## Background
Public pools clean their floors at night or between sessions, often with one attendant on duty. They need a cable-fed underwater robot that scrubs and vacuums the floor, drives its own lanes and is emptied by that attendant. Walls are not part of the job.

The poolside trolley exists and stays. It supplies 29 V DC at up to 20 A through 35 m of floating cable, 18 mm thick, with two 4 mm² cores, a data pair and a moulded-on angled plug.

## Goals
- Travel at 11 m/min or faster.
- Scrub an unbroken strip at least 380 mm wide, and reach the side walls.
- Keep scrubbing where the floor curves up into a wall, and cross tile edges 8 mm high.
- Draw at least 30 m³/h and hold back fine sand (0.125 mm).
- Let one person empty the filter without tools.
- Drain within 30 s of leaving the water.

## Constraints
- 3,000 a year; a middle-priced professional machine.
- At most 620 x 620 x 400 mm without cable fittings, and 20 kg dry.
- 24 V and 330 W at the robot; IP68 to 5 m depth.
- Chlorinated water up to 35 °C; sun on the pool deck.
- Hauled out full of water: 420 N on the retrieval line, and 420 N on the main carrying hold. A second hold at the other end.
- No finger, a child's included, may reach the moving parts of the suction system (ISO 13857).
- The maker has an assembly hall and a small workshop. Its suppliers cover plastics, rubber, foam, sheet metal, castings, machining, electronics and standard drive parts.

## Design

## Holding on to a wet floor

The robot must sink, but only just, or nobody can haul it out. So it has little weight under water for traction, and all of that weight should rest on driven surfaces. Two driven wheels with castors would waste part of it. Four driven wheels need either four gearmotors or a link between front and rear. A toothed belt is that link, and if it runs round the outside it is the tread as well. I choose one track a side: a 36 mm wide T10 belt of 97 teeth, polyurethane with aramid cords, over two 39-tooth wheels 252 mm apart.

A 20-tooth pulley at 65 rpm moves 20 x 10 mm x 65 = 13 m/min. The hardest duty is a turn on dry tiles. With 172 N of weight, friction of 0.7 and all contact at the wheels, each track must push 0.7 x 172 x 126 / (2 x 189) = 40 N, or 1.3 N m at the pulley. A brush that takes 1 N m adds 1 x 48/19 x 20/39 = 1.3 N m. The gearmotor gives 4.4 N m, and its driver's current limit holds the peak to 5 N m.

I don't hang the pulley on the motor shaft. The track's centre lies 68 mm beyond the motor's face, and its pull would bend the shaft inside the seals. The pulley turns instead on a hollow spindle of the chassis, and a quill reaches back through it to the shaft's flats with play, so the shaft gives torque only. Taking both runs at 157 N, the spindle's root carries 314 N x 27.5 mm on 1,430 mm³, or 6 MPa, low for ASA in the pool. The notch at the root's 0.8 mm fillet and a hot deck come on top, so creep is to be tested. Two rollers on eccentrics keep the belt wrapped round the pulley and tension it.

All slow bearings of tracks and brushes are plastic on plastic with a few tenths of a millimetre of play, lubricated by the pool. A steel ball bearing here would need a seal of its own.

## Brushes that follow the cove

A roller fixed to the hull would be lifted off, or would lift the robot, where the floor curves up. Each roller therefore hangs on two arms that swing about the wheel axes, 5° down and 30° up. At 107 mm reach that lets it drop 9 mm and rise 55 mm. A stainless hexagon axle through the roller gives it about 4.4 N of weight under water.

Separate brush motors would add two more sealed shafts. I take the drive from a wheel: 48, 20 and 19 teeth, module 2, inside the arm. The brush tips then run at about 1.6 times travel speed, so they scrub and don't just roll. The tracks run against each other in a turn, so a roller geared at both ends would lock. Each has gears at one end and a plain bush at the other.

A jammed brush sees the whole peak: 5 x 39/20 = 9.75 N m at the wheel, 203 N at the teeth. On a 12 mm face with a form factor of 0.31 that is 27 MPa. I allow 50 MPa for the sharp root and uneven contact, which acetal bears for a stall. The same torque throws the arm on its stop with 9.75 / 0.0615 = 158 N. That is too much for the skirt's screw bosses, so a gusset from the chassis wall reaches into the hollow of each stop.

The two sleeves of a roller have opposite hands: the leading roller sweeps dirt to the middle, the trailing one outward. Side brushes on the axle's ends reach 275 mm from the centre line, 18 mm past the bumpers.

## Moving 34 m³/h

One pump through a 70 mm outlet would throw the water out at 2.5 m/s and leave 28 W in the jet. Two such outlets leave 7 W. A single outlet as good would be 99 mm across. I take two equal pumps of 90 W at 2,900 rpm. The blades advance 41 mm a turn over 3,450 mm², ideally 25 m³/h, and I count on 17 each against 6 kPa. The jets point up and press the robot down with about 12 N.

A flat screen over the hull's plan gives some 0.09 m². Four pleated 100 micron elements give about 0.4 m², so water passes at 24 mm/s, not 105. They stand in the corners of a tub closed by a bottom plate and a deck, so the pumps draw through them, but for small leaks round the drive quills and the drains. Each pair lifts out by one handle. Rubber flaps at the inlets keep dirt in when the pumps stop.

The outer face of the guard bars lies 27 mm beyond the blades, with 4.6 mm between bars and 5.6 mm at most beside the duct wall. The children's table asks 20 mm for slots up to 6 mm. The screw head on each impeller's hub sets the height: bars 3 mm lower would leave it only 18 mm, and here it has 21.

With the filters out, a hand could reach the impellers from below, and no switch on the lid stops them. So each pump has a fixed grid under the deck, with a collar that hides the bare shaft. The cable leaves the rear grid only 4 mm of height. The slots are therefore 3.5 mm wide; up to 4 mm the same table asks 2 mm of distance, and the blades turn 3.9 mm above the grid's lower face.

## One dry place

Four motor pods would need four covers and four cable entries. One box needs one of each. The filters take the corners, so the box is a cross: pumps along the spine, gearmotors end to end in the wings. At 5 m the water presses with 0.049 MPa. A 72 mm strip of the 4 mm wall, taken as simply supported, sees 0.75 x 0.049 x (72/4)² = 12 MPa. Where spine and wings cross, the span between opposite corners is up to 111 mm and the stress 28 MPa, still modest for glass-filled PBT, which also takes up little water.

Each motor sits on an anodised aluminium gland that centres it, holds two shaft seals rated 4 bar and leads its heat into the pool. At 0.31 ohm the cable leaves 24.7 V at the rated 13.8 A. With all drivers at their limits, 16.2 A, it leaves just 24 V.

## Materials, moulds and assembly

At 3,000 a year, moulds pay for the hull and covers. Thermoformed skins would be cheaper to tool but can't carry the spindles, posts and bosses that replace brackets here. Outer parts are ASA for the sun, bumpers and ducts PP, wheels and gears acetal. Edges where mould halves shut on each other lean 4°. Only what needs it is machined: the glands are turned, and the axles are sawn from hexagon bar and tapped. Roller cores are extruded PVC tube. Belts, motors, seals, filter elements, connectors and screws are bought.

The motors go into the box through their ports, each already on its gland. Their leads have service loops, so they are plugged with the cover 100 mm off. The closed unit drops onto four seats in the chassis. The cable is plugged in next, and the intake grids and impellers follow, as they would bar the plug's way; then come wheels, tracks, arms and rollers, then plate, deck, filters and covers. For service, one side brush comes off, the axle pulls out and the roller drops free.

The cable enters through an open notch, so its plug stays on. Two ropes run from the retrieval handle to steel eyes on the rear wall, and lifting by that handle doesn't load the cable. There is no swivel, so the lane program must unwind its own turns.

## Against the brief

- Speed: met, 13 m/min. Lanes: the board's gyroscope and the motors' tachos are there to steer by; the lane program is to be tested.
- Strip: width met, 420 mm. Fins centred on each sleeve would leave about 4 mm free in the middle, where the two sleeves meet. They stand 1.7 mm nearer the joint, so only 0.2 mm stays free. The side brushes touch the walls, but their rounded ends miss the last 17 mm of floor at a square corner. The arms then leave a gap of about 37 mm on each side. In open floor the next lane covers it; beside a wall it can't, so the lane program also drives lanes square to the wall. How clean that leaves the edge is to be tested.
- Tile edges: met by only 1 mm, and with new brushes: 9 mm under the arms and 9.5 mm under the floor screws. As the fins bend or wear, the arms' round noses will touch an edge; whether they ride over it is to be tested. If they catch, the arms need slimmer tips. Cove: 55 mm of lift; to be tested on a real one.
- Flow: 34 m³/h by calculation at full power. The current limit below takes 1 A of the pumps' 9.2 A, and flow goes with the cube root of power: 34 x (8.2 / 9.2)^(1/3) = 32.7 m³/h. The intake grids are 69% open. At 1.17 m/s and a loss factor of 1.04 they add 0.7 kPa to the 6, which leaves 32.7 x (6 / 6.7)^(1/3) = 31.5 m³/h; to be tested. Sand: met by the 100 micron elements; their seats on the spouts have no gasket, so leakage there is to be tested.
- Emptying: a sprung latch frees the lid, and the filters lift out without tools. To let the dirt out, the feet must be pulled off the elements; whether a hand can do it is to be tested.
- Draining: about 20 s by estimate with both drains working. Hung nose down, only the front one works, and half the outlet makes that about 40 s, a miss; set level, some 4 litres stay below the sills. The bottom plate needs a flapped drain near its front edge, which helps in both positions; its area has to be worked out, and suction may leak there too. To be tested.
- Size: met, about 545 x 550 x 336 mm. Mass: met, 17.5 kg.
- Power: met in steady running, 320 W. The rated 13.8 A would be 331 W at 24 V, and 341 W at the 24.7 V that the cable leaves, up to 3% too much. So the board senses the total current and slows the pumps to hold 12.8 A, for a little less flow: 12.8 x 25.0 = 320 W, with 3% in hand for errors of the sensor and the supply. With all four drivers at their limits it is 389 W until the pumps have slowed; the trolley's 20 A covers it, with no voltage to spare. Flexible cores may have up to 4.95 ohm/km, which would leave 23.4 V; the drivers must be ordered to run on that.
- IP68: to be tested on every box, and the trim of the two foam floats in a tank.
- Water and sun: materials chosen for both, with two exceptions. Free chlorine attacks acetal, and it pits the latch spring's 304 steel, which must become 316; ageing to be tested, acetal's first. If it fails, wheels and gears need another plastic, such as PBT.
- Hauling: each eye takes 210 N on two M4 screws if both ropes pull alike, and up to 420 N in a slanting haul. The rear hold spreads 420 N over six screws into the rear wall and its ribs. Both, with the ropes and handle, are to be tested. The front hold is softer: I expect its pocket to rise up to 4 mm under half the wet robot. It needs the same test, and thicker webs if it fails.
- Finger guard: met by its distances, 21 mm at the outlets and 3.9 mm behind the narrower slots of the intake grids. The grids' rings are thin; whether their slots stay under 4 mm when a finger presses on them is to be tested.
- Cost: not costed; before release, moulds and parts need quotes, and the buyer must name a price.

I have yet to draw the drain in the bottom plate into the model that follows, and to change the latch spring's steel there. Both hold up the release.

design.py (build123d, millimetres) builds the pieces and their assembly, and ends with product, the parts list, where each made piece names the folder of its shop programs. Part 1 of 4:

FILE: design.py
"""Tracked floor cleaner for public pools: x across, y forward, z up; the cable end is the rear."""
import math
from functools import cache

from build123d import *


WALL, DRAFT = 3, 1
SLIM_DRAFT, FINE_DRAFT, SLEEVE_DRAFT = 0.6, 0.52, 0.8  # on deep walls and posts; on teeth, seats and pilot holes; on long plain bearings
SHUT_OFF = 4  # the lean of edges at which the halves of a mould shut on each other
COVE, RIB_COVE = WALL / 2, 0.8  # inside corners between walls, and at the roots of ribs and bosses
GAP = 0.5  # between covers
PILOT = {4.2: 3.2, 3.5: 2.7, 2.9: 2.2}  # thread-forming screws
BOSS = {4.2: 8.5, 3.5: 7.5, 2.9: 6}
CLEAR = {2.9: 3.2, 3.5: 3.9, 4: 4.5, 4.2: 4.6, 5: 5.5, 6: 6.4}
SIDES = (-1, 1)

# Running gear
WHEEL_Y, WHEEL_Z = 126, 66
TRACK_X, TRACK_WIDTH = 171, 36
TRACK_PITCH, TRACK_TEETH, TOOTH_HIGH, CORD = 10, 97, 2.5, 0.93  # belt T10-970 to ISO 17396; its cords lie that far under the toothed face
WHEEL_TEETH, PULLEY_TEETH = 39, 20
WHEEL_R, PULLEY_R = (teeth * TRACK_PITCH / (2 * math.pi) for teeth in (WHEEL_TEETH, PULLEY_TEETH))  # on the cords
TRACK_BACK = WHEEL_Z - WHEEL_R
TRACK_FLANGE = TRACK_X + TRACK_WIDTH + 0.4
PULLEY_Z, PULLEY_FOOT, PULLEY_FLOAT, PULLEY_SPACER = 151, TRACK_X - 1, 0.3, 4
SPINDLE_D, SPINDLE_BORE, SPINDLE_END, SPINDLE_BUSH, SPINDLE_COLLAR, QUILL_D = 29, 23, 205, 33, 167.5, 21
POST_AT, POST_D, POST_FOOT, POST_END = (69, 149), 16, TRACK_X - 3, 208
TENSION_R, ECCENTRIC_D, THROW, ECCENTRIC_TURN = 30, 23.2, 1.2, -8  # half a turn of both eccentrics takes up 6.7 mm of track
WHEEL_X, HUB_D, SPLINES, SPLINE_WIDE, SPLINE_ROOT = 168, 30, 6, 5, 12.3
WHEEL_FLANGE, PULLEY_FLANGE = 2 * WHEEL_Z - 3, 2 * PULLEY_R + 3
WHEEL_HOLES, WHEEL_HOLE_D, WHEEL_HOLE_AT, FLANGE_SCREWS, FLANGE_SCREW_AT = 6, 18, 36, 3, 49
AXLE_D, AXLE_NOSE, AXLE_PILOT, LUG_Y, BUSHING_FLANGE = 22, 11, 15.2, 15, 42
INSERT_D, INSERT_LONG = 7, 8
PLAY = 0.25  # of water-lubricated bearings
TAP_D, TAP_PITCH, TAP_DRILL, TAP_DEPTH, HOLE_DEPTH, SINK_D = 5, 0.8, 4.2, 12.5, 15, 5.6  # in the shafts' ends

# Arms and brushes; an arm's own z starts at its plate and points outward
ARM_X, ARM_THICK, ARM_R, ARM_TIP_R = 219, 31, 57, 30
ARM_VENTS, ARM_VENT, PIVOT_RING = (-50, 0, 50), (12, 2.5), 26
MODULE, GEAR_TEETH, IDLER_TEETH, PINION_TEETH = 2, 48, 20, 19
GEAR_Z, GEAR_FACE, GEAR_RIM, GEAR_WEB, GEAR_HUB = 5, 12, 3.8, 2.2, HUB_D + 5  # a stalled brush asks 50 MPa of the teeth
IDLER_AT = MODULE * (GEAR_TEETH + IDLER_TEETH) / 2
ARM = IDLER_AT + MODULE * (IDLER_TEETH + PINION_TEETH) / 2
ROLLER_R = 39
ARM_DROP = math.degrees(math.asin((WHEEL_Z - ROLLER_R) / ARM))
ARM_LIFT, ARM_DROOP = 30, 5
LUG_ANGLE, LUG_SPAN, LUG_R = 27, 16, 63
STOP_ANGLES = (ARM_DROP + LUG_ANGLE - ARM_LIFT, ARM_DROP - LUG_ANGLE + ARM_DROOP)  # the upper and the lower face of an arm's stop
ARM_SCREWS = [(58, 33), (58, -33)]
NOSE_Z, JOURNAL_D, JOURNAL, IDLER_PIN, IDLER_HUB = 19, 19, (-1.6, 24), 12, 17.6
HEX, HEX_END, HEX_CHAMFER, HEX_PLAY, WAIST, FLARE = 12, 259, 1.5, 0.3, 6, 3.5  # the roller's axle may tilt 3 degrees in its arms
CORE_D, CORE_WALL, CORE_END, CORE_KEY, KEY_HIGH = 50, 2.5, 213.5, 3, 2
CAP_D, CAP_FACE, CAP_FOOT, CAP_FUNNEL = 60, 217, 184, 10
SLEEVE_D, SLEEVE_STRETCH, FIN_PITCH, FIN_HELIX, FINS = 55, 0.025, 16, 18, 13
FIN_FIRST = 9  # from the joint of the two sleeves to the middle of the first fin, whose tip then ends just short of the joint
BRUSH_FLOOR, LIMITER_D = 2.5, 8
BRUSH_X, BRUSH_WIDTH, BRUSH_FINS = 247, 28, 22

# Skin. Each row: y, half width, x of the valley, then the heights of centre, dome, crease, lid ridge, flank, valley, ridge, shoulder
SKIN = [
    (-250, 250, 118, 287, 287, 287, 287, 286, 285, 286, 285),
    (-195, 251, 124, 293, 293, 292, 291, 288, 286, 289, 288),
    (-150, 251, 132, 304, 302, 297, 296, 292, 287, 292, 290),
    (-100, 252, 142, 322, 317, 304, 303, 298, 289, 295, 292),
    (-30, 252, 146, 326, 320, 308, 307, 301, 289, 296, 291),
    (30, 252, 143, 319, 314, 304, 304, 298, 286, 293, 288),
    (80, 252, 134, 307, 303, 296, 297, 291, 279, 288, 282),
    (125, 252, 122, 288, 286, 281, 284, 279, 269, 279, 273),
    (175, 251, 110, 257, 257, 256, 256, 254, 250, 262, 258),
    (208, 249, 106, 232, 232, 232, 232, 231, 230, 243, 241),
    (226, 246, 106, 207, 207, 207, 207, 207, 207, 218, 217),
    (238, 243, 106, 178, 178, 178, 178, 178, 178, 184, 184),
]
LID_LINES = (0, 0.24, 0.47, 0.68, 0.85, 1)  # where the first six heights lie, as shares of the valley's x
SHOULDER_X, SHOULDER_DROP, SKIN_FOOT, WIDEST_Z = 205, 44, 110, 195
SEAM = [(-260, 237), (-100, 214), (10, 192, 20), (42, 204, 20), (100, 201, 150), (199, 172.5)]
SKIRT = [(-245, 251, 236, 205), (-120, 251, 246, 222), (0, 251, 250, 231), (200, 249, 249, 230)]  # y, then x at each of the heights
SKIRT_HEIGHTS, SKIRT_X, SKIRT_ROUND = (240, 130, 20), 222, 7
SKIRT_EDGE = [(-185, 136, 70), (-57, 136, 68), (-57, 55), (-50, 27, 6), (50, 27, 6), (57, 55), (57, 137, 66), (186, 131)]
SKIRT_SCREWS = [(162, 167), (36, 181), (-160, 196), (27, 51), (-41, 80)]
SHELL_SCREWS = [(207, -190), (210, 208)]
VENTS = [(208, 178), (208, 142), (208, 106), (208, -100), (208, -140), (150, 204), (154, 172), (160, 138), (170, -120), (166, -160)]
LID_EDGE = [(112, -192, 30), (147, -120, 200), (150, 30, 300), (133, 115, 200), (109, 174.5, 6)]
LID_GAP, LEDGE, LEDGE_END = 1.2, 4, 150
HINGE_X, HINGE_Y, HINGE_Z, KNUCKLE_R, KNUCKLE, HINGE_PIN, LID_OPEN = 88, 168, 256, 3.6, 12, 3, 100
HINGE_LUG = (HINGE_X - KNUCKLE / 2 - GAP - 8, HINGE_X - KNUCKLE / 2 - GAP)  # the shell's lug lies inboard of the lid's knuckle
ARCH, SADDLE = (HINGE_LUG[0], HINGE_LUG[0] + 4), (HINGE_LUG[0] + 4, HINGE_LUG[1])
STAY_AT, STAY_FOOT, STAY_TOP, STAY_WIDE, STAY_THICK = (46.5, 50), 240, 291.5, 12, 1.2
OUTLETS = {"rear": (-112, 327, 12), "front": (77, 308, -19)}  # y, z, tilt
OUTLET_D = 70
LATCH_Z, LATCH_Y, LATCH_HALF, LATCH_LENGTH, LATCH_TRAVEL = 296, -162, 41, 41, 5
LATCH_PEGS, BOLT_Z = (22, -176), 287
RAMP_LONG, RAMP_ANGLE, RAMP_LAND, RAMP_RIBS, RAMP_RIB = 4, 30, 0.8, (-10, 0, 10), 1.8  # the bolt's lead-in and the ribs that carry it
LATCH_FOOT = LATCH_Z + 0.1
SPRING_FITTED, SPRING_D, SPRING_WIRE = 18, 5, 0.5

# Bumpers
NOSE_BACK, NOSE_FOOT, NOSE_TOP = 186.5, 135, 189
NOSE_BEAM = [(130, 250, 0), (143, 263, 0.4), (152, 263, -0.5), (163, 246, -0.6), (195, 240, 0)]  # z, y of the face, and how that level shifts within the wall
NOSE_WING = [(NOSE_BACK, 120), (NOSE_BACK, 166), (226, 185)]
NOSE_BLOCK = [(104, 180), (80, 200, 20), (74, 262)]
NOSE_SLOPE = [(243, 180), (232, 202, 60), (212, 232, 120), (187, 252)]
NOSE_POCKET = (64, 197, 237, 180)  # half width, foot, top, y of its floor
NOSE_SCREWS, NOSE_STAND_OFF = [(130, 173), (45, 173)], 26
NOSE_WEB, NOSE_WEB_OFFSET = 1.2, 11  # thickness at the free edge, and distance from an inner screw
TAIL_Y, TAIL_Z, TAIL_LEAN, TAIL_HIGH = -219, 177, 11, 113
TAIL_POCKET = (62, 222, 252, -240)
TAIL_VENTS = [(223, 247, 18), (222, 239, 13), (220, 231, 7)]  # x, z, length
TAIL_LABEL, TAIL_NOTCH = (60, 258, 269), (10, 3)  # half width, foot, top; half width, height
TAIL_SCREWS, TAIL_FOOT_SCREW, STAND_OFF = [(112, 254), (148, 254)], (95, 194), 30
GRIP_HALF, GRIP_Y, GRIP_TOP, GRIP_RIM, GRIP_FOOT, GRIP_SLOT = 79, -205, 297, 281, 270, (57, -211, -232.7)
GRIP_SCREW = (68, -214)
CABLE_ENTRY = (-43, -222)

# Chassis
TUB_X, TUB_Y, TUB_FOOT, TUB_FLOOR_Y, TUB_CHIN = 161.5, 200, 16, 152, 178
TUB_WALL = 4.6  # at its foot; it thins with the draft
DECK_Z, EAR_X, EAR_Y = 228, 100, -170  # the deck lies on the rim, between two ears that carry the rear bumper
TUB_TOP = [(TUB_Y, DECK_Z), (EAR_Y, DECK_Z), (-TUB_Y, 265)]
DECK_SCREWS = [(168.5, y) for y in (-150, 0, 170)]
LINER_X, LINER_Y, LINER_Z = 107, 175.5, NOSE_TOP - 3  # inside the liner behind the front pocket
LINER_TAB = NOSE_SCREWS[1][1] - 8
PLATE_POSTS = [(s * x, 0) for s in SIDES for x in (27, 80)]
SHELF_Z, SHELF_BOSS_Z, SKIRT_BOSS_X, SIDE_RIB = 209, 221, 176, 5.7
RIB_Z, GUSSET_FOOT = 110, 40  # height of the side walls' long rib, and where the gussets under it begin
GUSSET_Y, GUSSET_END, GUSSET_THICK, GUSSET_LEAD, GUSSET_BRACE = 57, SKIRT_X + 10, 2, 1, 22  # behind the arms' stops
GATE_Y, GATE_POCKET, GATE_ROOM = 144.5, 8, 0.8  # the chassis is fed on a pad, over a pocket in the bottom plate; room for a gate's vestige
EYE_X, EYE_Z, EYE_HOLES, EYE_RISE = 87, 157, 10, 9
DRAIN_SCREW, DRAIN_SINK, DRAIN_INSERT = (18, 90), 0.7, 5.9
DRAIN_COVER, DRAIN_HOOD = (77, 54, 100, 7), (70, 80, 10)  # half width, foot, top, depth; half width, top, depth
FRONT_COMB, REAR_COMB = 76, 61  # how high the slots reach; the rear ones lie behind the roller
DRAIN_WINDOWS, DRAIN_WINDOW = (8, 21, 34, 47), (10, 62, 82)  # x; width, sill, top
DRAIN_HINGE, DRAIN_LIFT = 5, 13  # the flap bends that far under its screws
SEAT, SEAT_PILOT, SEAT_TAB = (149, 30), 1, 4.6
FLOOR_SCREWS = [(151, y) for y in (-135, -55, 55, 135)]
FLOAT_PEGS = (202, 70)
AXLE_FOOT, AXLE_END = TUB_X + WALL, ARM_X + NOSE_Z
NOSE_END = AXLE_END + 3.8

# Sealed motor unit: all of it
BOX_FOOT, BOX_TOP, BOX_WALL, FLANGE, BOX_BOSS = 84, 189, 4, 9.7, 13
SPINE, SPINE_REAR, SPINE_FRONT, WING, WING_END = 40, -164, 130, 37, 122
END_SCREWS = [(WING_END + 6, s * 24) for s in SIDES]
BOX_SCREWS = [(s * x, y) for s in SIDES for x, y in [(45.5, -150), (45.5, -97), (47.5, -WING - 7.5), (47.5, WING + 7.5), (45.5, 85), (45.5, 124),
                                                     (88, -WING - 5.5), (88, WING + 5.5), *END_SCREWS]] + [(0, SPINE_REAR - 5.5), (0, SPINE_FRONT + 5.5)]
GASKET, GASKET_WIDE, GROOVE_DEEP, GROOVE_WIDE = 3, 3.2, 2.3, 5
# Each motor hangs on a gland that plugs a port of the box; their own z starts at the motor's face and points outward
DRIVE_FACE, PUMP_FACE, PORT_D, PORT_RING, PORT_CORD = 121, 190, 58, 65, 2.5
GLAND_D, GLAND_PCD, GLAND_PLUG, GLAND_FLANGE, GLAND_NOSE, GLAND_END, GLAND_BORE = 78, 69, 8, 12, 28, 17, 13
PLUG_D, PLUG_LEAD, RING_ROOT, RING_GROOVE = PORT_D - 0.1, 1.2, 54, (2.5, 5.65)  # the O-ring is squeezed 17 % and fills 76 % of its groove
SPIGOT_D, SPIGOT_HIGH, MOTOR_PCD, MOTOR_THREAD, CHAMFER = 25, 2, 38, 10, 0.5
SPIGOT_SEAT = SPIGOT_D + 0.08  # with room for the anodising
SEAL_D, SEAL_WIDE, SEAL_Z, SEAL_PRESS = 22, 6, 3, 0.25
GEARMOTOR_D, GEARMOTOR_LENGTH, GEARBOX, PUMP_MOTOR_D, PUMP_MOTOR_LENGTH, DRIVER_D, DRIVER_LONG = 52, 118, 76, 57, 100, 44, 14
SHAFT_D, SHAFT_FLATS, FLATS_X, SHAFT_END = 12, 8, 141, 156
PUMP_SHAFT, PUMP_FLAT, PUMP_SHAFT_TOP, IMPELLER_Z, DUCT_Z, DUCT_EAR = 8, 3, 243, DECK_Z, DECK_Z + WALL, 44
PUMPS = [(0, y) for y, _, _ in OUTLETS.values()]
DUCT_SCREWS = [(0, y + s * DUCT_EAR) for _, y in PUMPS for s in SIDES]
BLADES, BLADE_FOOT = (96, 11), 2.2  # span and rise: 41 mm a turn gives about 17 m3/h against 6 kPa at 2900 rpm
IMPELLER_HIGH = PUMP_SHAFT_TOP - IMPELLER_Z + 2.5
GUARD_Z, GUARD_HIGH, GUARD_PITCH, GUARD_BAR = IMPELLER_Z + 36, 6, 6.4, 1.8
GRID_D, GRID_FACE, GRID_TOP, GRID_PITCH, GRID_BAR, GRID_COLLAR = 76, -3, -0.8, 4.9, 1.4, 16  # heights from the deck's underside; slots of 3.5 mm
SOCKET_AT, PLUG_TURN, CLASP_AT, CABLE_Z = (-16, -48), -25, (-25, -154), 215
CLASP_Z, CLASP_REACH, SOCKET_D, SOCKET_NOSE, PLUG_TAIL = CABLE_Z - 7, CLASP_AT[0] - CABLE_ENTRY[0], 20, 22, 34
CABLE_BEND, SLEEVE_OUTSIDE = GRIP_FOOT + 2 - CABLE_Z, 24
SOCKET_CORD, SOCKET_RECESS = 2, 1.5  # the O-ring is squeezed 25 %
BOARD_Y, BOARD_Z, BOARD_SIZE, BOARD_THICK = -17, 90, (64, 126), 1.6
BOARD_HOLES = [(sx * 27, sy * 58) for sx in SIDES for sy in SIDES]
HEADERS = {"Supply": (13, 13, 14.8), "Drive": (19.7, 8.5, 9.4), "Pump": (15.8, 8.5, 9.4)}  # Mega-Fit 2 x 2; VH with 5 and 4 poles
HEADER_PINS = {"Supply": (5.7, 2, 2, 1.8), "Drive": (3.96, 5, 1, 1.7), "Pump": (3.96, 4, 1, 1.7)}  # pitch, columns, rows, hole
SUPPLY_PEGS, SUPPLY_PEG_D = [(s * 8.02, -3.18) for s in SIDES], 3
CONNECTORS = {"supply": ("Supply", -12, -62), "left drive": ("Drive", -17, -24), "right drive": ("Drive", 17, -24),
              "rear pump": ("Pump", 17, -50), "front pump": ("Pump", 14, 24)}
HOUSING_PROUD = 7

# Filter: all of it
FILTER_X, FILTER_Y, ELEMENT_D, ELEMENT_BORE, ELEMENT_LENGTH = 92, 86, 70, 50, 201
INLETS = [(sx * FILTER_X, sy * FILTER_Y) for sx in SIDES for sy in SIDES]
SPOUT_D, SPOUT_TOP, CHANNEL_Z, RIB_TOP, FLAP_THICK = 46, 44, 22, 30, 1.5
THROAT = SPOUT_D - 8
CUP_HIGH, CUP_DEEP, CUP_BORE, CUP_SKIRT, COLLAR_BORE = 14, 10, ELEMENT_D - 2, 28, ELEMENT_D + 5.7  # the cups squeeze the soft end rings by 10 %
FLAP_D, FLAP_WINDOW, FLAP_CORNER, FLAP_TONGUE, FLAP_NECK = CUP_BORE - 0.5, ELEMENT_BORE - 2, 8, 41.5, 16
FLAP_PEG, FLAP_PEGS = 3.5, [(0, s * 28.9) for s in SIDES]
ELEMENT_Z = SPOUT_TOP + WALL + FLAP_THICK
FILTER_TOP, FILTER_LIFT, FLAP_LIFT = ELEMENT_Z + ELEMENT_LENGTH, 300, 55

# Cable fittings
CABLE_D, CABLE_GRIP, BUOY_LENGTH, BUOY_D, BUOY_SEAT = 18, 17.6, 130, 64, 4
BUOY_SCREWS = [(-43, -14), (0, -22), (43, -14)]  # the other half's screws are on the far side
BUOY_FROM, BUOY_TO = Vector(-111, -320, 210), Vector(-10, -385, 167)
HANDLE_AT, HANDLE_ROLL, HANDLE_SIZE, HANDLE_BAR = (79, -402, 138), -8, (130, 76, 24), 13
HANDLE_LUG, HANDLE_DROP, CLAMP_LENGTH, CLAMP_CABLE, CLAMP_SCREW = 29, 11, 30, 27, (8, 11)
GRIP_D = 21
HANDLE_GRIP_Y = -HANDLE_DROP - HANDLE_SIZE[1] + GRIP_D / 2 + 1.5
ROPE_HOLES = [((HANDLE_BAR - HANDLE_SIZE[0]) / 2, y) for y in (-55, -26)]
CLAMP_GAP, CLAMP_THICK, CLAMP_TAIL, CLAMP_BOSS, SPACER_D = 0.3, 4, 9, 9.5, 8


# ---- Shapes that many pieces share

def slope(degrees):
    return math.tan(math.radians(degrees))


def polar(r, degrees):
    return r * math.cos(math.radians(degrees)), r * math.sin(math.radians(degrees))


def bends(corners):
    """For each corner: its point, the ways into and out of it, and its radius if it has one."""
    spots = [Vector(c[0], c[1]) for c in corners]
    return [(at, (at - spots[k - 1]).normalized(), (spots[(k + 1) % len(spots)] - at).normalized(), corners[k][2:]) for k, at in enumerate(spots)]


def moved(corners, inset):
    """Corners (u, v) or (u, v, radius) of a closed outline, moved inward by inset."""
    hand = math.copysign(1, sum(at.cross(following).Z for (at, *_), (following, *_) in zip(bends(corners), bends(corners[1:] + corners[:1]))))
    result = []
    for at, before, after, radius in bends(corners):
        at += Vector(0, 0, hand).cross(before + after) * (inset / (1 + before.dot(after)))
        convex = math.copysign(1, before.cross(after).Z * hand)
        result.append((at.X, at.Y, *(max(r - convex * inset, 0.3) for r in radius)))
    return result


def outline(corners, inset=0.0):
    """A closed wire of lines and arcs through the corners, moved inward by inset."""
    turns = []
    for (u, v, *radius), (_, before, after, _) in zip(moved(corners, inset), bends(corners)):
        at, half = Vector(u, v), math.acos(min(before.dot(after), 1)) / 2
        arcs = [[at - before * (r * math.tan(half)), at + (after - before).normalized() * (r / math.cos(half) - r), at + after * (r * math.tan(half))]
                for r in radius]
        turns += arcs or [[at]]
    edges = []
    for turn, following in zip(turns, turns[1:] + turns[:1]):
        edges += [Edge.make_three_point_arc(*turn)] if len(turn) == 3 else []
        edges += [Edge.make_line(turn[-1], following[0])] if (turn[-1] - following[0]).length > 1e-6 else []
    return Wire(edges)


def stack(corners, levels, plane=Plane.XY):
    """A solid through one outline at several (height, inset) levels."""
    return Solid.make_loft([plane * Pos(0, 0, z) * outline(corners, inset) for z, inset in levels], ruled=True)


def prism(corners, start, end, draft=0.0, inset=0.0, plane=Plane.XY):
    """An outline drawn from start to end; a positive draft narrows it toward the end."""
    if draft:
        return stack(corners, [(start, inset), (end, inset + abs(end - start) * slope(draft))], plane)
    return Solid.extrude(Face(plane * Pos(0, 0, start) * outline(corners, inset)), plane.z_dir * (end - start))


def rect(u0, u1, v0, v1, r=0):
    return [(u, v, r) if r else (u, v) for u, v in ((u0, v0), (u1, v0), (u1, v1), (u0, v1))]


def doubled(half):
    """The corners of one half, and their mirror image."""
    return [*half, *((-u, *rest) for u, *rest in reversed(half))]


def block(x0, x1, y0, y1, z0, z1):
    return prism(rect(x0, x1, y0, y1), z0, z1)


def rod(d, start, end, at=(0, 0), draft=0.0, plane=Plane.XY):
    """A round of diameter d at start; a positive draft narrows it toward the end."""
    base = Plane(plane.from_local_coords((*at, start)), plane.x_dir, plane.z_dir * math.copysign(1, end - start))
    length = abs(end - start)
    return Solid.make_cone(d / 2, d / 2 - length * slope(draft), length, base) if draft else Solid.make_cylinder(d / 2, length, base)


def boss(screw, start, end, at=(0, 0), plane=Plane.XY):
    """A boss for a thread-forming screw, from its free end to its root."""
    return rod(BOSS[screw], start, end, at, -SLIM_DRAFT, plane)


def pilot(screw, start, end, at=(0, 0), plane=Plane.XY):
    return rod(PILOT[screw] + 0.1, start, end, at, FINE_DRAFT, plane)


def within(form, shapes):
    """Each of the shapes, cut off where it leaves the form."""
    return list((Compound(shapes) & form).solids())


def inside_corners(part):
    """The edges at which two faces meet in a sharp inside corner."""
    sides = {}
    for face in part.faces():
        for edge in face.edges():
            sides.setdefault(edge, []).append(face.normal_at(edge @ 0.5))
    return ShapeList(edge for edge, normals in sides.items() if normals[0].cross(normals[-1]).dot(edge % 0.5) < -0.7)


def boss_roots(part):
    """The inside corners that run right round a boss or a ring."""
    return inside_corners(part).filter_by(lambda edge: edge.is_closed)


def level(edges, axis, at):
    """Those of the edges whose middles lie at that place along the axis."""
    return edges.filter_by_position(axis, at - 0.05, at + 0.05)


def nearer_than(radius):
    """Picks the edges within that radius of z."""
    return lambda edge: math.hypot((edge @ 0.5).X, (edge @ 0.5).Y) < radius


def eased(shape, way, radius):
    """The shape with the rim of its face that looks that way rounded."""
    return shape.solid().fillet(radius, shape.faces().sort_by(Axis((0, 0, 0), way))[-1].edges())


def turned(profile):
    """A solid of revolution about z from (radius, z) corners."""
    return Solid.revolve(Face(Plane.XZ * outline(profile)), 360, Axis.Z)


def both(*shapes):
    return [copy for shape in shapes for copy in (shape, shape.mirror(Plane.YZ))]


def around(shape, count, start=0):
    return [shape.rotate(Axis.Z, start + 360 * k / count) for k in range(count)]


def flatted(d, flats, start, end, draft=0.0):
    """A round with two flats, square to y."""
    return rod(d, start, end, draft=draft) & prism(rect(-d, d, -flats / 2, flats / 2), start, end, draft)


def hex_corners(flats):
    return [polar(flats / math.sqrt(3), 60 * k) for k in range(6)]


def hexagon(flats, start, end, draft=0.0):
    return prism(hex_corners(flats), start, end, draft)


def bolt_circle(pcd, at=(0, 0)):
    return [(at[0] + u, at[1] + v) for u, v in (polar(pcd / 2, 45 + 90 * k) for k in range(4))]


def mirrored(spots):
    return [(s * u, v) for s in SIDES for u, v in spots]


def tapped_hole(end, way):
    """The countersunk M5 hole in a shaft's end."""
    depths = [(0, 0), (SINK_D / 2, 0), (TAP_D / 2, (SINK_D - TAP_D) / 2), (TAP_D / 2, TAP_DEPTH), (TAP_DRILL / 2, TAP_DEPTH),
              (TAP_DRILL / 2, HOLE_DEPTH), (0, HOLE_DEPTH + TAP_DRILL / 2 * slope(31))]
    return turned([(r, end + way * z) for r, z in depths])


UP, DOWN, FORWARD, BACK = (0, 0, 1), (0, 0, -1), (0, 1, 0), (0, -1, 0)
ACROSS = Plane.YZ  # corners are (y, z), heights are x
AFT = Plane.XZ  # corners are (x, z), heights are -y


# ---- The skin, from which shell, lid and skirts are cut

def skin_row(y):
    """The row of SKIN at y, on smooth curves that never overshoot the given rows."""
    k = min(max(sum(row[0] <= y for row in SKIN) - 1, 0), len(SKIN) - 2)
    rates = [[(q - p) / (b[0] - a[0]) for p, q in zip(a, b)] for a, b in zip(SKIN, SKIN[1:])]
    ways = [rates[0], *([2 * p * q / (p + q) if p * q > 0 else 0 for p, q in zip(a, b)] for a, b in zip(rates, rates[1:])), rates[-1]]
    h = SKIN[k + 1][0] - SKIN[k][0]
    t = (y - SKIN[k][0]) / h
    return [(1 + 2 * t) * (1 - t) ** 2 * a + t * (1 - t) ** 2 * h * p + t * t * (3 - 2 * t) * b + t * t * (t - 1) * h * q
            for a, b, p, q in zip(SKIN[k], SKIN[k + 1], ways[k], ways[k + 1])]


def skin_section(y, inset):
    """The outline across the body at y, inset below the skin."""
    _, half, valley, *heights = skin_row(y)
    falls = [b - a for a, b in zip(skin_row(y - 0.5)[3:], skin_row(y + 0.5)[3:])]
    xs = [valley * share for share in LID_LINES] + [valley + 0.42 * (SHOULDER_X - valley), SHOULDER_X]
    top = [Vector(x, y, z - inset * math.hypot(1, fall)) for x, z, fall in zip(xs, heights, falls)]
    side = lambda z: Vector(half - inset + (WIDEST_Z - z) * slope(1.5), y, z)
    eaves, knee = Vector(1, 0, -0.1), side(heights[-1] - SHOULDER_DROP - 0.3 * (heights[-1] - top[-1].Z))
    flip = lambda p: Vector(-p.X, p.Y, p.Z)
    knots = [146 * share for share in LID_LINES] + [173, SHOULDER_X]
    roof = Edge.make_spline([*map(flip, top[:0:-1]), *top], [-flip(eaves), eaves], parameters=[-u for u in knots[:0:-1]] + knots, scale=False)
    flank = [Edge.make_bezier(top[-1], top[-1] + eaves * (0.62 * (knee.X - SHOULDER_X)), side(knee.Z + 0.5 * (top[-1].Z - knee.Z)), knee),
             Edge.make_line(knee, side(SKIN_FOOT))]
    return Wire([roof, *flank, Edge.make_line(side(SKIN_FOOT), flip(side(SKIN_FOOT))), *(edge.mirror(Plane.YZ) for edge in flank[::-1])])


@cache
def skin(inset=0.0):
    stations = [*range(-250, 150, 25), 150, 172, 191, 206, 218, 227, 233, 238]
    return Solid.make_loft([skin_section(y, inset) for y in stations])


@cache
def skirt_skin(inset=0.0):
    sections = []
    for y, *xs in SKIRT:
        arc = [Vector(x - inset, y, z) for x, z in zip(xs, SKIRT_HEIGHTS)]
        back = Wire.make_polygon([arc[2], (100, y, arc[2].Z), (100, y, arc[0].Z), arc[0]], close=False)
        sections.append(Wire([Edge.make_spline(arc, parameters=[0, 1, 2]), *back.edges()]))
    return Solid.make_loft(sections)


def tail_y(z):
    """Where the rear bumper meets the covers."""
    return TAIL_Y - (z - TAIL_Z) * slope(TAIL_LEAN)


def behind_tail(gap):
    return prism([(tail_y(100) + gap, 100), (tail_y(340) + gap, 340), (-400, 340), (-400, 100)], -320, 320, plane=ACROSS)


def under_seam():
    return prism([(-400, SEAM[0][1]), *SEAM, (NOSE_WING[-1][0] - GAP - 0.3, NOSE_WING[-1][1] + GAP), (NOSE_WING[-1][0] - GAP, NOSE_TOP + GAP),
                  (400, NOSE_TOP + GAP), (400, 60), (-400, 60)], -320, 320, plane=ACROSS)


def nose_notch():
    return prism(doubled(NOSE_BLOCK), -300, -150, inset=-GAP, plane=AFT) & prism(rect(-120, 120, NOSE_SLOPE[-1][0] - 6.5, 290), 170, 270, SHUT_OFF)


def lid_room(inset):
    """The lid's outline as a cutter that widens upward."""
    return stack(doubled(LID_EDGE), [(230, inset + 55 * slope(DRAFT)), (345, inset - 60 * slope(DRAFT))])


def hinge_barrel(x0, x1, d=2 * KNUCKLE_R):
    return rod(d, x0, x1, (HINGE_Y, HINGE_Z), plane=ACROSS)


def hinge_bay(span, way, foot=HINGE_Z - 6, top=HINGE_Z + 6, half=6):
    """The room of a hinge's arch (way 1) or saddle (way -1); its ends lean, as the mould's halves shut on each other there."""
    left, right = ([(x + s * way * (z - HINGE_Z) * slope(SHUT_OFF), z) for z in (foot, top)] for x, s in zip(span, (1, -1)))
    return prism([*right, *left[::-1]], -HINGE_Y - half, half - HINGE_Y, plane=AFT)


def hinge_notch():
    return block(HINGE_LUG[0] - GAP, HINGE_LUG[1] + GAP, HINGE_Y - KNUCKLE_R - 3, 190, 235, 270)


def shell_wells():
    return both(*(rod(8.4, SHELF_BOSS_Z + WALL, 300, at, -SLIM_DRAFT) for at in SHELL_SCREWS))


def shell_vents():
    return both(*(prism(rect(x - 0.7, x + 0.7, y - 11, y + 11), skin_row(y)[-1] - 22, skin_row(y)[-1] + 16, -0.5) for x, y in VENTS))


def make_top_shell():
    with BuildPart() as shell:
        add(skin() - (lid_room(-LID_GAP) - skin(WALL + 0.4)))
        add(skin(WALL) - (prism(doubled(LID_EDGE), 230, 345, -DRAFT, -LID_GAP - 1.8) - skin(2 * WALL + 0.4)), mode=Mode.SUBTRACT)
        add([under_seam(), behind_tail(GAP), nose_notch(), lid_room(LEDGE)], mode=Mode.SUBTRACT)
        add(lid_room(-LID_GAP - 0.2) & block(-150, 150, LEDGE_END, 200, 220, 300), mode=Mode.SUBTRACT)  # no ledge where the lid swings down
        # room for the rear grip and the latch's bolt
        add([prism(rect(-GRIP_HALF, GRIP_HALF, -270, GRIP_Y, 8), 275, 300, -DRAFT, -GAP),
             block(-18, 18, LID_EDGE[0][1] - LID_GAP - 0.3, -180, 275, 300),
             block(-18, 18, GRIP_Y + 4, -180, 275, BOLT_Z + 0.3)], mode=Mode.SUBTRACT)
        add(prism(rect(-22, 22, LID_EDGE[0][1] - 6, LID_EDGE[0][1] - LID_GAP - 0.6), BOLT_Z + 0.3, BOLT_Z + 4, -DRAFT))  # keeper
        # each hinge pin lies in an arch and a saddle, which need no slide
        ends = (HINGE_LUG[0] - 1, HINGE_LUG[1] + 1)
        ring = hinge_barrel(*ends)
        link = [(HINGE_Y + 1, HINGE_Z + 2.9), (HINGE_Y + 1, HINGE_Z - 3.2), (HINGE_Y + 11.5, HINGE_Z - 7.5), (HINGE_Y + 11.5, HINGE_Z - 3.9)]
        add(both(ring & hinge_bay(ARCH, 1, foot=HINGE_Z - 0.6), ring & hinge_bay(SADDLE, -1, top=HINGE_Z + 0.6),
                 prism(link, *HINGE_LUG, plane=ACROSS)))
        half_slot = (HINGE_PIN + PLAY) / 2
        add(both(hinge_barrel(*ends, 2 * half_slot), hinge_bay(ARCH, 1, top=HINGE_Z, half=half_slot),
                 hinge_bay(SADDLE, -1, foot=HINGE_Z, half=half_slot)), mode=Mode.SUBTRACT)
        add(both(*within(skin(WALL / 3), [rod(13, SHELF_BOSS_Z, 300, at, -SLIM_DRAFT) for at in SHELL_SCREWS])))
        add([*shell_wells(), *both(*(rod(CLEAR[4.2], 210, 230, at) for at in SHELL_SCREWS)), *shell_vents()], mode=Mode.SUBTRACT)
    return shell.part


def outlet_hump(inset):
    y, z, tilt = OUTLETS["rear"]
    rim = Plane((0, y, z - inset)).rotated((tilt, 0, 0))
    return Solid.make_loft([Wire.make_ellipse(60 - inset, 92 - 1.5 * inset, Plane((0, y + 44, 294 - inset / 2))),
                            Wire.make_circle(OUTLET_D / 2 + 5.5 - 0.8 * inset, rim)], ruled=True)


@cache
def lid_form(inset=0.0):
    """All that lies under the lid's face, or under a face inset below it."""
    pad = rect(-LATCH_HALF - 2 + inset, LATCH_HALF + 2 - inset, -210, LATCH_Y + LATCH_TRAVEL + 0.5 + inset)
    with BuildPart() as form:
        add([skin(inset), outlet_hump(inset)])
        add(prism(rect(-LATCH_HALF - 2 - inset, LATCH_HALF + 2 + inset, -210, pad[2][1]), LATCH_Z - inset, 330, -2), mode=Mode.SUBTRACT)
        add(prism([(x * 0.98, min(y, -170)) for x, y in pad], LATCH_Z - inset, 280, -10))
    return form.part


def lid_holes():
    x, y = LATCH_PEGS
    slots = both(prism(rect(x - 3.3, x + 3.3, y - 3.15, y + 3.15 + LATCH_TRAVEL, 3.1), 290, 300))
    return [*(rod(OUTLET_D, z - 25, z + 25, (0, y), -DRAFT) for y, z, _ in OUTLETS.values()), *slots]


def make_lid():
    inner, outer = HINGE_X - KNUCKLE / 2, HINGE_X + KNUCKLE / 2
    with BuildPart() as lid:
        add(lid_form() & stack(doubled(LID_EDGE), [(230, -55 * slope(DRAFT)), (345, 60 * slope(DRAFT))]))
        add(lid_form(WALL), mode=Mode.SUBTRACT)
        add([*lid_holes(), *both(hinge_notch())], mode=Mode.SUBTRACT)
        # knuckles under the face, each with a slit through which its core pin leaves
        add(both(hinge_barrel(inner, outer), *within(skin(WALL / 3), [block(inner, outer, HINGE_Y - KNUCKLE_R, HINGE_Y + KNUCKLE_R, HINGE_Z, 270)])))
        add(both(hinge_barrel(inner, outer, HINGE_PIN - 0.05), block(outer, outer + 14, HINGE_Y - 1.8, HINGE_Y + 1.8, 245, 270)), mode=Mode.SUBTRACT)
        # posts that keep the filters on their seats, bosses for the stays, and the seat of the latch spring
        posts = [rod(14, FILTER_TOP + WALL + 1, 320, at, -SLIM_DRAFT) - rod(10.6, FILTER_TOP, 320, at, SLIM_DRAFT)
                 for at in ((FILTER_X, s * FILTER_Y) for s in SIDES)]
        add(both(*within(skin(WALL / 3), [*posts, boss(4.2, STAY_TOP, 320, STAY_AT)])))
        fillet(boss_roots(lid), RIB_COVE)
        add(both(pilot(3.5, STAY_TOP, STAY_TOP + 12, STAY_AT)), mode=Mode.SUBTRACT)
        add(prism(rect(-2.7, 2.7, LATCH_Y - 2, LATCH_Y), BOLT_Z + 0.3, LATCH_Z - 1, -DRAFT))
    return lid.part


def make_lid_stay():
    """A loop of webbing from the deck to the lid."""
    y, r = STAY_AT[1], (STAY_TOP - STAY_FOOT) / 2
    hinge = Vector(HINGE_Y, HINGE_Z)
    taut = (hinge + (Vector(y, STAY_TOP) - hinge).rotate(Axis.Z, -LID_OPEN) - Vector(y, STAY_FOOT)).length
    back = y - (taut - math.pi * (r - STAY_THICK / 2)) / 2 - r
    loop = [(y + 8, STAY_TOP), (back, STAY_TOP, r), (back, STAY_FOOT, r), (y + 8, STAY_FOOT)]
    with BuildPart() as stay:
        add(prism(loop, -STAY_WIDE / 2, STAY_WIDE / 2, plane=ACROSS))
        add([prism([(y + 12, STAY_TOP), *loop[1:3], (y + 12, STAY_FOOT)], -STAY_WIDE, STAY_WIDE, inset=STAY_THICK, plane=ACROSS),
             rod(CLEAR[3.5], STAY_FOOT, STAY_TOP, (0, y))], mode=Mode.SUBTRACT)
    return stay.part


def latch_form(inset):
    """The latch's outside, or the room inset within it."""
    rear, top = LATCH_Y - LATCH_LENGTH, LATCH_FOOT - inset
    crown = [(LATCH_Y + 2, 280), (LATCH_Y + 2, top + 10), (rear + 9, top + 4.5, 10), (rear - 2, top + 6.5), (rear - 2, 280)]
    return prism(rect(-LATCH_HALF, LATCH_HALF, rear, LATCH_Y, 2 + inset), LATCH_FOOT - 12 * bool(inset), LATCH_FOOT + 12, 2,
                 inset - 0.4 * bool(inset)) & prism(crown, -50, 50, plane=ACROSS)


def make_latch():
    """Slides forward on the lid; its own origin is the robot's."""
    rear = LATCH_Y - LATCH_LENGTH
    with BuildPart() as latch:
        add(latch_form(0))
        add(latch_form(2.2), mode=Mode.SUBTRACT)
        add(within(latch_form(1), both(boss(2.9, BOLT_Z, LATCH_FOOT + 10, LATCH_PEGS))))
        fillet(inside_corners(latch), 1.1)
        add([prism(rect(u - 1.4, u + 1.4, rear - 1.5, rear + 1), LATCH_FOOT, LATCH_FOOT + 4.5, 2) for u in range(-36, 37, 6)])  # finger ribs
        add(within(latch_form(2), both(pilot(2.9, BOLT_Z, LATCH_FOOT + 10, LATCH_PEGS))), mode=Mode.SUBTRACT)
    return latch.part


def make_latch_bolt():
    x, y = LATCH_PEGS
    tip, top, seat = LID_EDGE[0][1] - LID_GAP - 4.2, LATCH_Z - WALL - 0.2, LATCH_Y - 2 - SPRING_FITTED
    land = BOLT_Z - RAMP_LAND
    heel = land - RAMP_LONG / slope(RAMP_ANGLE)
    with BuildPart() as bolt:
        add(prism(doubled([(15, tip, 2), (15, y - 8), (x + 9, y - 8, 3), (x + 9, LATCH_Y, 3)]), BOLT_Z, BOLT_Z - WALL, DRAFT))
        add([prism(rect(u - RAMP_RIB / 2, u + RAMP_RIB / 2, tip, tip + 2 * RAMP_LONG), BOLT_Z - WALL, heel, DRAFT) for u in RAMP_RIBS])
        add(prism([(tip, land), (tip + RAMP_LONG, heel), (tip, heel)], -20, 20, plane=ACROSS), mode=Mode.SUBTRACT)  # lead-in
        add(both(prism(rect(3, 5, seat - 2, LATCH_Y - 1), BOLT_Z, top, DRAFT), prism(rect(x + 6, x + 8, y - 5, LATCH_Y - 3), BOLT_Z, top, DRAFT)))
        add(prism(rect(-4, 4, seat - 1.8, seat), BOLT_Z, top - 0.1, DRAFT))
        add(both(rod(CLEAR[2.9], BOLT_Z - 5, BOLT_Z + 1, (x, y))), mode=Mode.SUBTRACT)
    return bolt.part


def arm_stop(side):
    """The corners of the stop between an arm's two lugs."""
    upper, lower = STOP_ANGLES
    return [(side * (WHEEL_Y - u), WHEEL_Z + v)
            for u, v in (polar(78, upper), polar(ARM_R + 2.5, upper), polar(ARM_R + 2.5, lower), polar(78, lower))]


def skirt_corners():
    seam = [(y, z - GAP, *r) for y, z, *r in SEAM[:0:-1]]
    return [(tail_y(TAIL_Z) + GAP, TAIL_Z), *SKIRT_EDGE, (NOSE_BACK - GAP, NOSE_WING[1][1] + GAP), *seam, (tail_y(232) + GAP, 232)]


def skirt_form(corners, draft, inset, wall):
    """The panel with its wheel arches rounded, and the stops for both arms."""
    panel = (prism(corners, SKIRT_X, 260, draft, inset, ACROSS) & skirt_skin(wall)).solid()
    arches = [edge for edge in panel.edges() if (box := edge.bounding_box()).min.X > SKIRT_X + 2 and box.min.Z > WHEEL_Z - 6 and box.max.Z < 145]
    return panel.fillet(SKIRT_ROUND - wall, arches).fuse(*(prism(arm_stop(s), SKIRT_X, 260, draft, wall, ACROSS) & skirt_skin(wall + 2.5) for s in SIDES))


def skirt_room(wall):
    return skirt_form([(-240, TAIL_Z + 25), *SKIRT_EDGE[:-1], (230, 129), (230, 236), (-240, 236)], DRAFT, wall, wall)


def skirt_ends():
    """All that lies beyond the two ends of the lower wall, which lean in behind the bumpers."""
    rear, front = [(tail_y(z) + GAP + 2.1, z) for z in (TAIL_Z - 14, 240)], NOSE_BACK - GAP - 2.2
    return [prism(corners, SKIRT_X, 260, SHUT_OFF, plane=ACROSS)
            for corners in ([*rear, (-243, 240), (-243, TAIL_Z - 14)], rect(front, 215, 118, NOSE_WING[1][1]))]


def skirt_wells():
    return [rod(7.4, SKIRT_BOSS_X + WALL, 260, at, -SLIM_DRAFT, ACROSS) for at in SKIRT_SCREWS]


def make_right_skirt():
    with BuildPart() as skirt:
        add(skirt_form(skirt_corners(), SLIM_DRAFT, -0.2, 0))
        add([skirt_room(WALL), *skirt_ends()], mode=Mode.SUBTRACT)
        corners = inside_corners(skirt)  # of the arms' stops, and along the lower edge
        fillet([*corners.filter_by_position(Axis.Z, WHEEL_Z - 11, WHEEL_Z + 19), corners.sort_by(SortBy.LENGTH)[-1]], RIB_COVE)
        add(within(skirt_skin(WALL / 3), [rod(11.6, SKIRT_BOSS_X, 260, at, -SLIM_DRAFT, ACROSS) for at in SKIRT_SCREWS]))
        fillet(boss_roots(skirt), RIB_COVE)
        add([*skirt_wells(), *(rod(CLEAR[3.5], SKIRT_BOSS_X - 1, 190, at, plane=ACROSS) for at in SKIRT_SCREWS)], mode=Mode.SUBTRACT)
    return skirt.part


def make_left_skirt():
    with BuildPart() as skirt:
        add(make_right_skirt())
        mirror(about=Plane.YZ, mode=Mode.REPLACE)
    return skirt.part


def nose_slope(inset, back):
    """All that lies behind the face of the front bumper's middle block."""
    top = NOSE_SLOPE[-1]
    return prism([(NOSE_SLOPE[0][0], 165), *NOSE_SLOPE, *([(back, top[1] + 0.8 * (top[0] - back))] if back < top[0] else []), (back, 165)], -120, 120,
                 inset=inset, plane=ACROSS)


@cache
def nose_form(inset):
    """The front bumper's beam and middle block, or the room inset within them."""
    back = NOSE_BACK - 30 * bool(inset)
    plans = [Pos(0, 0, z + inset * lift) * outline(doubled([(253 + (NOSE_BACK - back) * slope(2), back), (250.5, y - 3, 22), (100, y + 1, 900)]),
                                                   inset) for z, y, lift in NOSE_BEAM]
    with BuildPart() as form:
        add(Solid.make_loft(plans, ruled=True))
        add(prism(rect(-270, 270, NOSE_FOOT, NOSE_TOP + 0.5), -NOSE_BACK + 40, -280, SLIM_DRAFT, inset - 0.4, AFT), mode=Mode.INTERSECT)
        add(prism(doubled([(70, NOSE_FOOT - 6), (62, NOSE_FOOT + 5)]), -140, -280, -SLIM_DRAFT, -inset + 0.5, AFT), mode=Mode.SUBTRACT)
        if not inset:
            add(prism([(150, 120), *NOSE_WING, (NOSE_WING[-1][0], 200), (150, 200)], -270, 270, plane=ACROSS), mode=Mode.SUBTRACT)
        add(prism(doubled([(NOSE_BLOCK[0][0], 168), *NOSE_BLOCK]), -back, -260, SLIM_DRAFT, inset,
                  AFT) & nose_slope(inset, NOSE_SLOPE[-1][0] - 30 * bool(inset)))
    return form.part


def nose_pocket(wall):
    half, foot, top, floor = NOSE_POCKET
    return prism(rect(-half, half, foot, top, 7), -250, -floor + wall, 2, -wall - 1, AFT)


def tub_notch():
    return prism(rect(-TUB_X - 2, TUB_X + 2, 120, NOSE_TOP + 2), -170, -TUB_Y - GAP, SHUT_OFF, -1.6, AFT)


def under_nose_block():
    """The side walls of the middle block end square on this taper, under the top shell."""
    z = NOSE_TOP + GAP
    return prism(doubled([(120, 180), (120, z - 1), (92, z + 6), (87, z)]), -NOSE_WING[-1][0], -150, -SHUT_OFF, plane=AFT)


def make_front_bumper():
    with BuildPart() as bumper:
        add(nose_form(0))
        add([nose_form(WALL), tub_notch(), under_nose_block()], mode=Mode.SUBTRACT)
        add(nose_pocket(WALL) & nose_slope(1, 165))
        add(nose_pocket(0), mode=Mode.SUBTRACT)
        # webs beside the inner screws carry a lift at the pocket down to the tub's wall
        webs = [prism(rect(x - NOSE_WEB / 2, x + NOSE_WEB / 2, NOSE_FOOT, NOSE_POCKET[1]), -TUB_Y - GAP, -270, -FINE_DRAFT, plane=AFT)
                for x in (NOSE_SCREWS[1][0] + s * NOSE_WEB_OFFSET for s in SIDES)]
        add(within(nose_form(1), both(*(web - nose_pocket(1) for web in webs))))
        add(within(nose_form(1), both(*(boss(4.2, -TUB_Y - NOSE_STAND_OFF, -270, at, AFT) for at in NOSE_SCREWS))))
        add(within(nose_form(2.5), both(*(pilot(4.2, -TUB_Y - NOSE_STAND_OFF, -270, at, AFT) for at in NOSE_SCREWS))), mode=Mode.SUBTRACT)
    return bumper.part


def tail_plane(depth):
    """The leaning plane of the rear bumper's rim, moved back by depth."""
    return Plane((0, TAIL_Y - depth, TAIL_Z), (1, 0, 0), (0, *polar(-1, TAIL_LEAN)))


@cache
def tail_form(inset):
    """The rear bumper's pillow, cut back toward its lower edge."""
    corners = doubled([(243, 0), (254, 58, 100), (251, TAIL_HIGH + 1, 42)])
    edge = lambda depth, less: tail_plane(depth) * outline(corners, less + inset)
    rounding = [(10 + (25 - inset) * math.sin(math.radians(a)), 0.4 + (25 - inset) * (1 - math.cos(math.radians(a))))
                for a in (0, 15, 30, 45, 60, 75)]
    pillow = Solid.make_loft([edge(-45 * bool(inset), -0.8 * bool(inset)), *(edge(*step) for step in rounding)], ruled=True)
    chin = prism([(-150, TAIL_Z - 9), (TAIL_Y + 2, TAIL_Z - 9), (-258, 228, 120), (-274, 274), (-274, 320), (-150, 320)], -270, 270, inset=inset,
                 plane=ACROSS)
    return pillow & chin & prism(doubled([(275, -150), (275, -252), (90, -273, 900)]), 150, 320, inset=inset)


def tail_pocket(wall):
    half, foot, top, floor = TAIL_POCKET
    return prism(rect(-half, half, foot, top, 9), 280, -floor - wall, 3, -wall - 1, AFT)


def tail_buffers(inset):
    """A blister on each lower corner, or the room inset within it."""
    levels = [(-5 * bool(inset), 0), (6 - inset / 3, 0.5), (10 - inset * 0.7, 2.4), (12 - inset, 5.5 - inset / 2)]
    return both(Solid.make_loft([tail_plane(depth) * outline(rect(230, 256.5, 21, 57, 10), inset + less) for depth, less in levels], ruled=True))

def make_rear_bumper():
    x, y = GRIP_SCREW
    screws = [*((at, TUB_Y + STAND_OFF) for at in TAIL_SCREWS), (TAIL_FOOT_SCREW, TUB_Y)]
    (half, foot, top), (notch, high) = TAIL_LABEL, TAIL_NOTCH
    with BuildPart() as bumper:
        add([tail_form(0), *tail_buffers(0)])
        add([tail_form(WALL), *tail_buffers(WALL)], mode=Mode.SUBTRACT)
        add(tail_pocket(WALL) & tail_form(1))
        add([tail_pocket(0), *both(*(prism(rect(u - long / 2, u + long / 2, v - 0.7, v + 0.7), 232, 270, -DRAFT, plane=AFT)
                                     for u, v, long in TAIL_VENTS))], mode=Mode.SUBTRACT)
        add([prism(rect(-half, half, foot, top, 2), 250, 280, -DRAFT, plane=AFT) - tail_form(0.7),
             prism(rect(-notch, notch, TAIL_Z - 5, TAIL_Z + high, 1.5), 210, 240, -DRAFT, plane=AFT)], mode=Mode.SUBTRACT)
        add(within(tail_form(1), both(*(boss(4.2, end, 280, at, AFT) for at, end in screws))))
        add(within(tail_form(2.5), both(*(pilot(4.2, end, 280, at, AFT) for at, end in screws))), mode=Mode.SUBTRACT)
        # forks under the grip's screws, each between two webs that carry a lift at the grip
        headroom = prism(rect(-90, 90, GRIP_RIM - 2.5, 310), TUB_Y, 4 - tail_y(GRIP_RIM), SLIM_DRAFT, plane=AFT)
        webs = [prism(rect(x + s * 6.4 - 1, x + s * 6.4 + 1, GRIP_FOOT - 24, 300), -y - 5, 280, -SLIM_DRAFT, plane=AFT) - headroom for s in SIDES]
        add(within(tail_form(1), both(*(web - tail_pocket(1) for web in webs))))
        add(within(tail_form(1), both(prism(rect(x - 7, x + 7, GRIP_FOOT - 2.5, GRIP_FOOT), -y - 5, 280, -SLIM_DRAFT, plane=AFT))))
        add(both(prism(rect(x - 2.3, x + 2.3, y - 2.3, y + 20, 2.2), 260, 275)), mode=Mode.SUBTRACT)
    return bumper.part


def grip_slot(wall):
    half, front, rear = GRIP_SLOT
    return prism(rect(-half, half, rear, front, 9), GRIP_TOP + 1, GRIP_FOOT + 5 - wall, 2, -wall)


def grip_crown(inset):
    return prism([(-250, 260), (-200, 260), (-200, GRIP_TOP - inset), (-228, GRIP_TOP - 1 - inset, 30), (-250, GRIP_TOP - 9 - inset)], -90, 90,
                 plane=ACROSS)


def grip_form(inset):
    return prism(rect(-GRIP_HALF, GRIP_HALF, tail_y(GRIP_RIM) + 0.3, GRIP_Y, 7), GRIP_RIM - bool(inset), 300, 2, inset) & grip_crown(inset)


def grip_notch():
    """Open to the front, so that the cable is laid in with its plug on."""
    (x, y), r = CABLE_ENTRY, CABLE_D / 2 + 0.3
    return prism([(x - r, y - r, r - 0.1), (x + r, y - r, r - 0.1), (x + r, GRIP_Y + 5), (x - r, GRIP_Y + 5)], GRIP_FOOT, GRIP_TOP + 1, -SHUT_OFF)


def make_rear_grip():
    with BuildPart() as grip:
        add(grip_form(0))
        add(grip_form(2.5), mode=Mode.SUBTRACT)
        add(within(grip_crown(1), [grip_slot(2.5), *both(boss(4.2, GRIP_FOOT + 0.1, 300, GRIP_SCREW))]))
        add([grip_slot(0), grip_notch(),
             *within(grip_crown(2.3), both(pilot(4.2, GRIP_FOOT + 0.1, 300, GRIP_SCREW)))], mode=Mode.SUBTRACT)
    return grip.part


# ---- Arms and brushes

def teardrop(z, inset):
    big, small, lean = ARM_R - inset, ARM_TIP_R - inset, math.degrees(math.acos((ARM_R - ARM_TIP_R) / ARM))
    a, b = (Vector(*polar(big, s * lean), z) for s in (1, -1))
    c, d = (Vector(*polar(small, s * lean), z) + Vector(ARM, 0) for s in (-1, 1))
    return Wire([Edge.make_three_point_arc(a, (-big, 0, z), b), Edge.make_line(b, c), Edge.make_three_point_arc(c, (ARM + small, 0, z), d),
                 Edge.make_line(d, a)])


def arm_shape(*levels):
    return Solid.make_loft([teardrop(*level) for level in levels], ruled=True)


@cache
def arm_form(inset):
    """The cover's outside with its two lugs, or the room inset within it."""
    with BuildPart() as form:
        add(arm_shape((WALL - bool(inset), inset), (18 - inset / 4, 0.5 + inset), (ARM_THICK - inset, 9 - inset * 0.1)))
        add(prism([(20, ARM_THICK + 1 - inset), (20, ARM_THICK - inset), (150, 19 - inset), (150, ARM_THICK + 1)], -70, 70,
                  plane=AFT), mode=Mode.SUBTRACT)
        for s in SIDES:
            lug = [polar(r, 180 + s * a) for r, a in ((50, LUG_ANGLE), (LUG_R, LUG_ANGLE), (LUG_R, LUG_ANGLE + LUG_SPAN), (50, LUG_ANGLE + LUG_SPAN))]
            add(prism(lug, WALL - bool(inset), 16 - inset, DRAFT, inset * 0.8))
    return form.part


def arm_recess():
    return rod(16.2, NOSE_Z + 3.5, ARM_THICK + 1, draft=-DRAFT)


def arm_vents():
    """Slots in the rim round the roller's end, by which the arm floods and drains."""
    long, high = ARM_VENT
    return [Pos(ARM, 0) * Rot(0, 0, angle) * prism(rect(22, ARM_TIP_R + 2, -long / 2, long / 2), WALL, WALL + high, 3) for angle in ARM_VENTS]


def make_arm_cover():
    gear_top = GEAR_Z + GEAR_FACE + 0.4
    with BuildPart() as cover:
        add(arm_form(0))
        add([arm_form(WALL), *arm_vents()], mode=Mode.SUBTRACT)
        fillet(inside_corners(cover).filter_by_position(Axis.Z, 17, ARM_THICK), RIB_COVE)
        add([rod(21, NOSE_Z + 0.5, ARM_THICK - 1, draft=-DRAFT),
             *within(arm_form(1), [rod(JOURNAL_D + 6, gear_top, ARM_THICK, (ARM, 0), -DRAFT), *(boss(3.5, WALL, ARM_THICK, at) for at in ARM_SCREWS)])])
        # a ring that keeps the gear on its splines
        add(rod(HUB_D + 6, NOSE_Z, ARM_THICK - 2, draft=-DRAFT) - rod(HUB_D + 2.6, NOSE_Z, ARM_THICK - 2, draft=DRAFT))
        fillet(boss_roots(cover), RIB_COVE)
        add([arm_recess(), rod(PIVOT_RING, ARM_THICK - 0.4, ARM_THICK + 1, draft=-10), rod(AXLE_NOSE + PLAY, 10, 30),
             rod(JOURNAL_D + PLAY + 0.15, gear_top, 30, (ARM, 0), SLIM_DRAFT),
             *within(arm_form(2.5), [pilot(3.5, WALL, ARM_THICK, at) for at in ARM_SCREWS])], mode=Mode.SUBTRACT)
    return cover.part


def make_arm_plate():
    thrust, seat = TRACK_FLANGE + WALL + 0.3 - ARM_X, GEAR_Z - 0.4
    with BuildPart() as plate:
        add(arm_shape((0, 0.1), (WALL, 0)))
        add(arm_shape((WALL, WALL + 0.3), (WALL + 2, WALL + 0.6)) - arm_shape((WALL, WALL + 2.2), (WALL + 2, WALL + 2)))  # lip that locates the cover
        add([rod(BOSS[3.5] + 1, WALL, 8, at) for at in ARM_SCREWS], mode=Mode.SUBTRACT)
        add([rod(HUB_D + 6, 0, thrust, draft=DRAFT), rod(JOURNAL_D + 6, WALL, seat, (ARM, 0), DRAFT)])
        # a ring that holds the wheel gear in place until the wheel's hub enters it
        add(rod(GEAR_HUB + 4.8, WALL, GEAR_Z + 3, draft=DRAFT) - rod(GEAR_HUB + 0.6, WALL, GEAR_Z + 3, draft=-3))
        add([rod(IDLER_PIN + 4, WALL, GEAR_Z - 0.3, (IDLER_AT, 0), DRAFT), rod(IDLER_PIN, WALL, 23, (IDLER_AT, 0), SLIM_DRAFT)])
        add([rod(HUB_D + PLAY + 0.1, thrust, WALL, draft=SLIM_DRAFT), rod(HUB_D + 2, thrust, thrust + 1.5, draft=35),
             rod(JOURNAL_D + PLAY + 0.1, 0, seat, (ARM, 0), SLIM_DRAFT), rod(IDLER_PIN - 4, 0, 20.5, (IDLER_AT, 0), DRAFT),
             *(rod(CLEAR[3.5], -1, 8, at) for at in ARM_SCREWS)], mode=Mode.SUBTRACT)
        fillet(boss_roots(plate), RIB_COVE)
    return plate.part


def make_side_brush():
    """Its own z is the robot's x, less ARM_X. A steel sleeve in its floor takes the screw's load."""
    foot, top, end = BRUSH_X - ARM_X, BRUSH_X - ARM_X + BRUSH_WIDTH, HEX_END - ARM_X
    fin = [(8.5, foot), (ROLLER_R - 0.1, foot, 2), (ROLLER_R - 0.1, top - 1, 17), (17, top, 2), (8.5, end + 2)]
    with BuildPart() as brush:
        add(around(prism(fin, -1.2, 1.2, plane=AFT) & prism(rect(0, 50, -0.95, 0.95), foot - 1, top + 1, 0.7), BRUSH_FINS))
        add([rod(18.5, foot, JOURNAL[1] + GATE_ROOM, draft=DRAFT), rod(20, foot, end + BRUSH_FLOOR, draft=DRAFT)])
        add([hexagon(HEX + 0.05, 10, end), rod(LIMITER_D * (1 - SLEEVE_STRETCH), 10, top),
             rod(16, end + BRUSH_FLOOR, top + 1, draft=-DRAFT)], mode=Mode.SUBTRACT)
    return brush.part


def brush_sleeve(hand):
    """Four quarters of slanted fins, each cut into three fingers, make a helix of that hand."""
    length = CORE_END - 0.1
    with BuildPart() as sleeve:
        finger = [[polar(r, a + side * span) for r, side, span in ((24, -1, 13), (ROLLER_R - 0.2, -1, 11), (ROLLER_R - 0.2, 1, 11), (24, 1, 13))]
                  for a in (-29, 0, 29)]
        leaf = prism([(15, -1.15), (45, -0.6), (45, 0.6), (15, 1.15)], -45, 45, plane=AFT)
        widen = 1 / math.cos(math.radians(FIN_HELIX))
        fingers = [(leaf & prism([(u, v * widen) for u, v in corners], -5, 5)).rotate(Axis.X, hand * FIN_HELIX) for corners in finger]
        places = [(quarter, FIN_FIRST + FIN_PITCH * k) for quarter in range(4) for k in range(FINS)]
        add([rod(SLEEVE_D, 0, length), *(Rot(0, 0, 90 * quarter) * Pos(0, 0, z) * one for quarter, z in places for one in fingers)])
        add(rod(CORE_D * (1 - SLEEVE_STRETCH), 0, length), mode=Mode.SUBTRACT)
    return sleeve.part


def make_left_brush_sleeve():
    return brush_sleeve(-1)


def make_right_brush_sleeve():
    return brush_sleeve(1)


def make_roller_core():
    """An extruded tube with two keys inside."""
    with BuildPart() as core:
        with BuildSketch(Plane.XY.offset(-CORE_END)):
            Circle(CORE_D / 2)
            Circle(CORE_D / 2 - CORE_WALL, mode=Mode.SUBTRACT)
            with PolarLocations(CORE_D / 2 - CORE_WALL, 2):
                Rectangle(2 * KEY_HIGH, CORE_KEY)
        extrude(amount=2 * CORE_END)
    return core.part
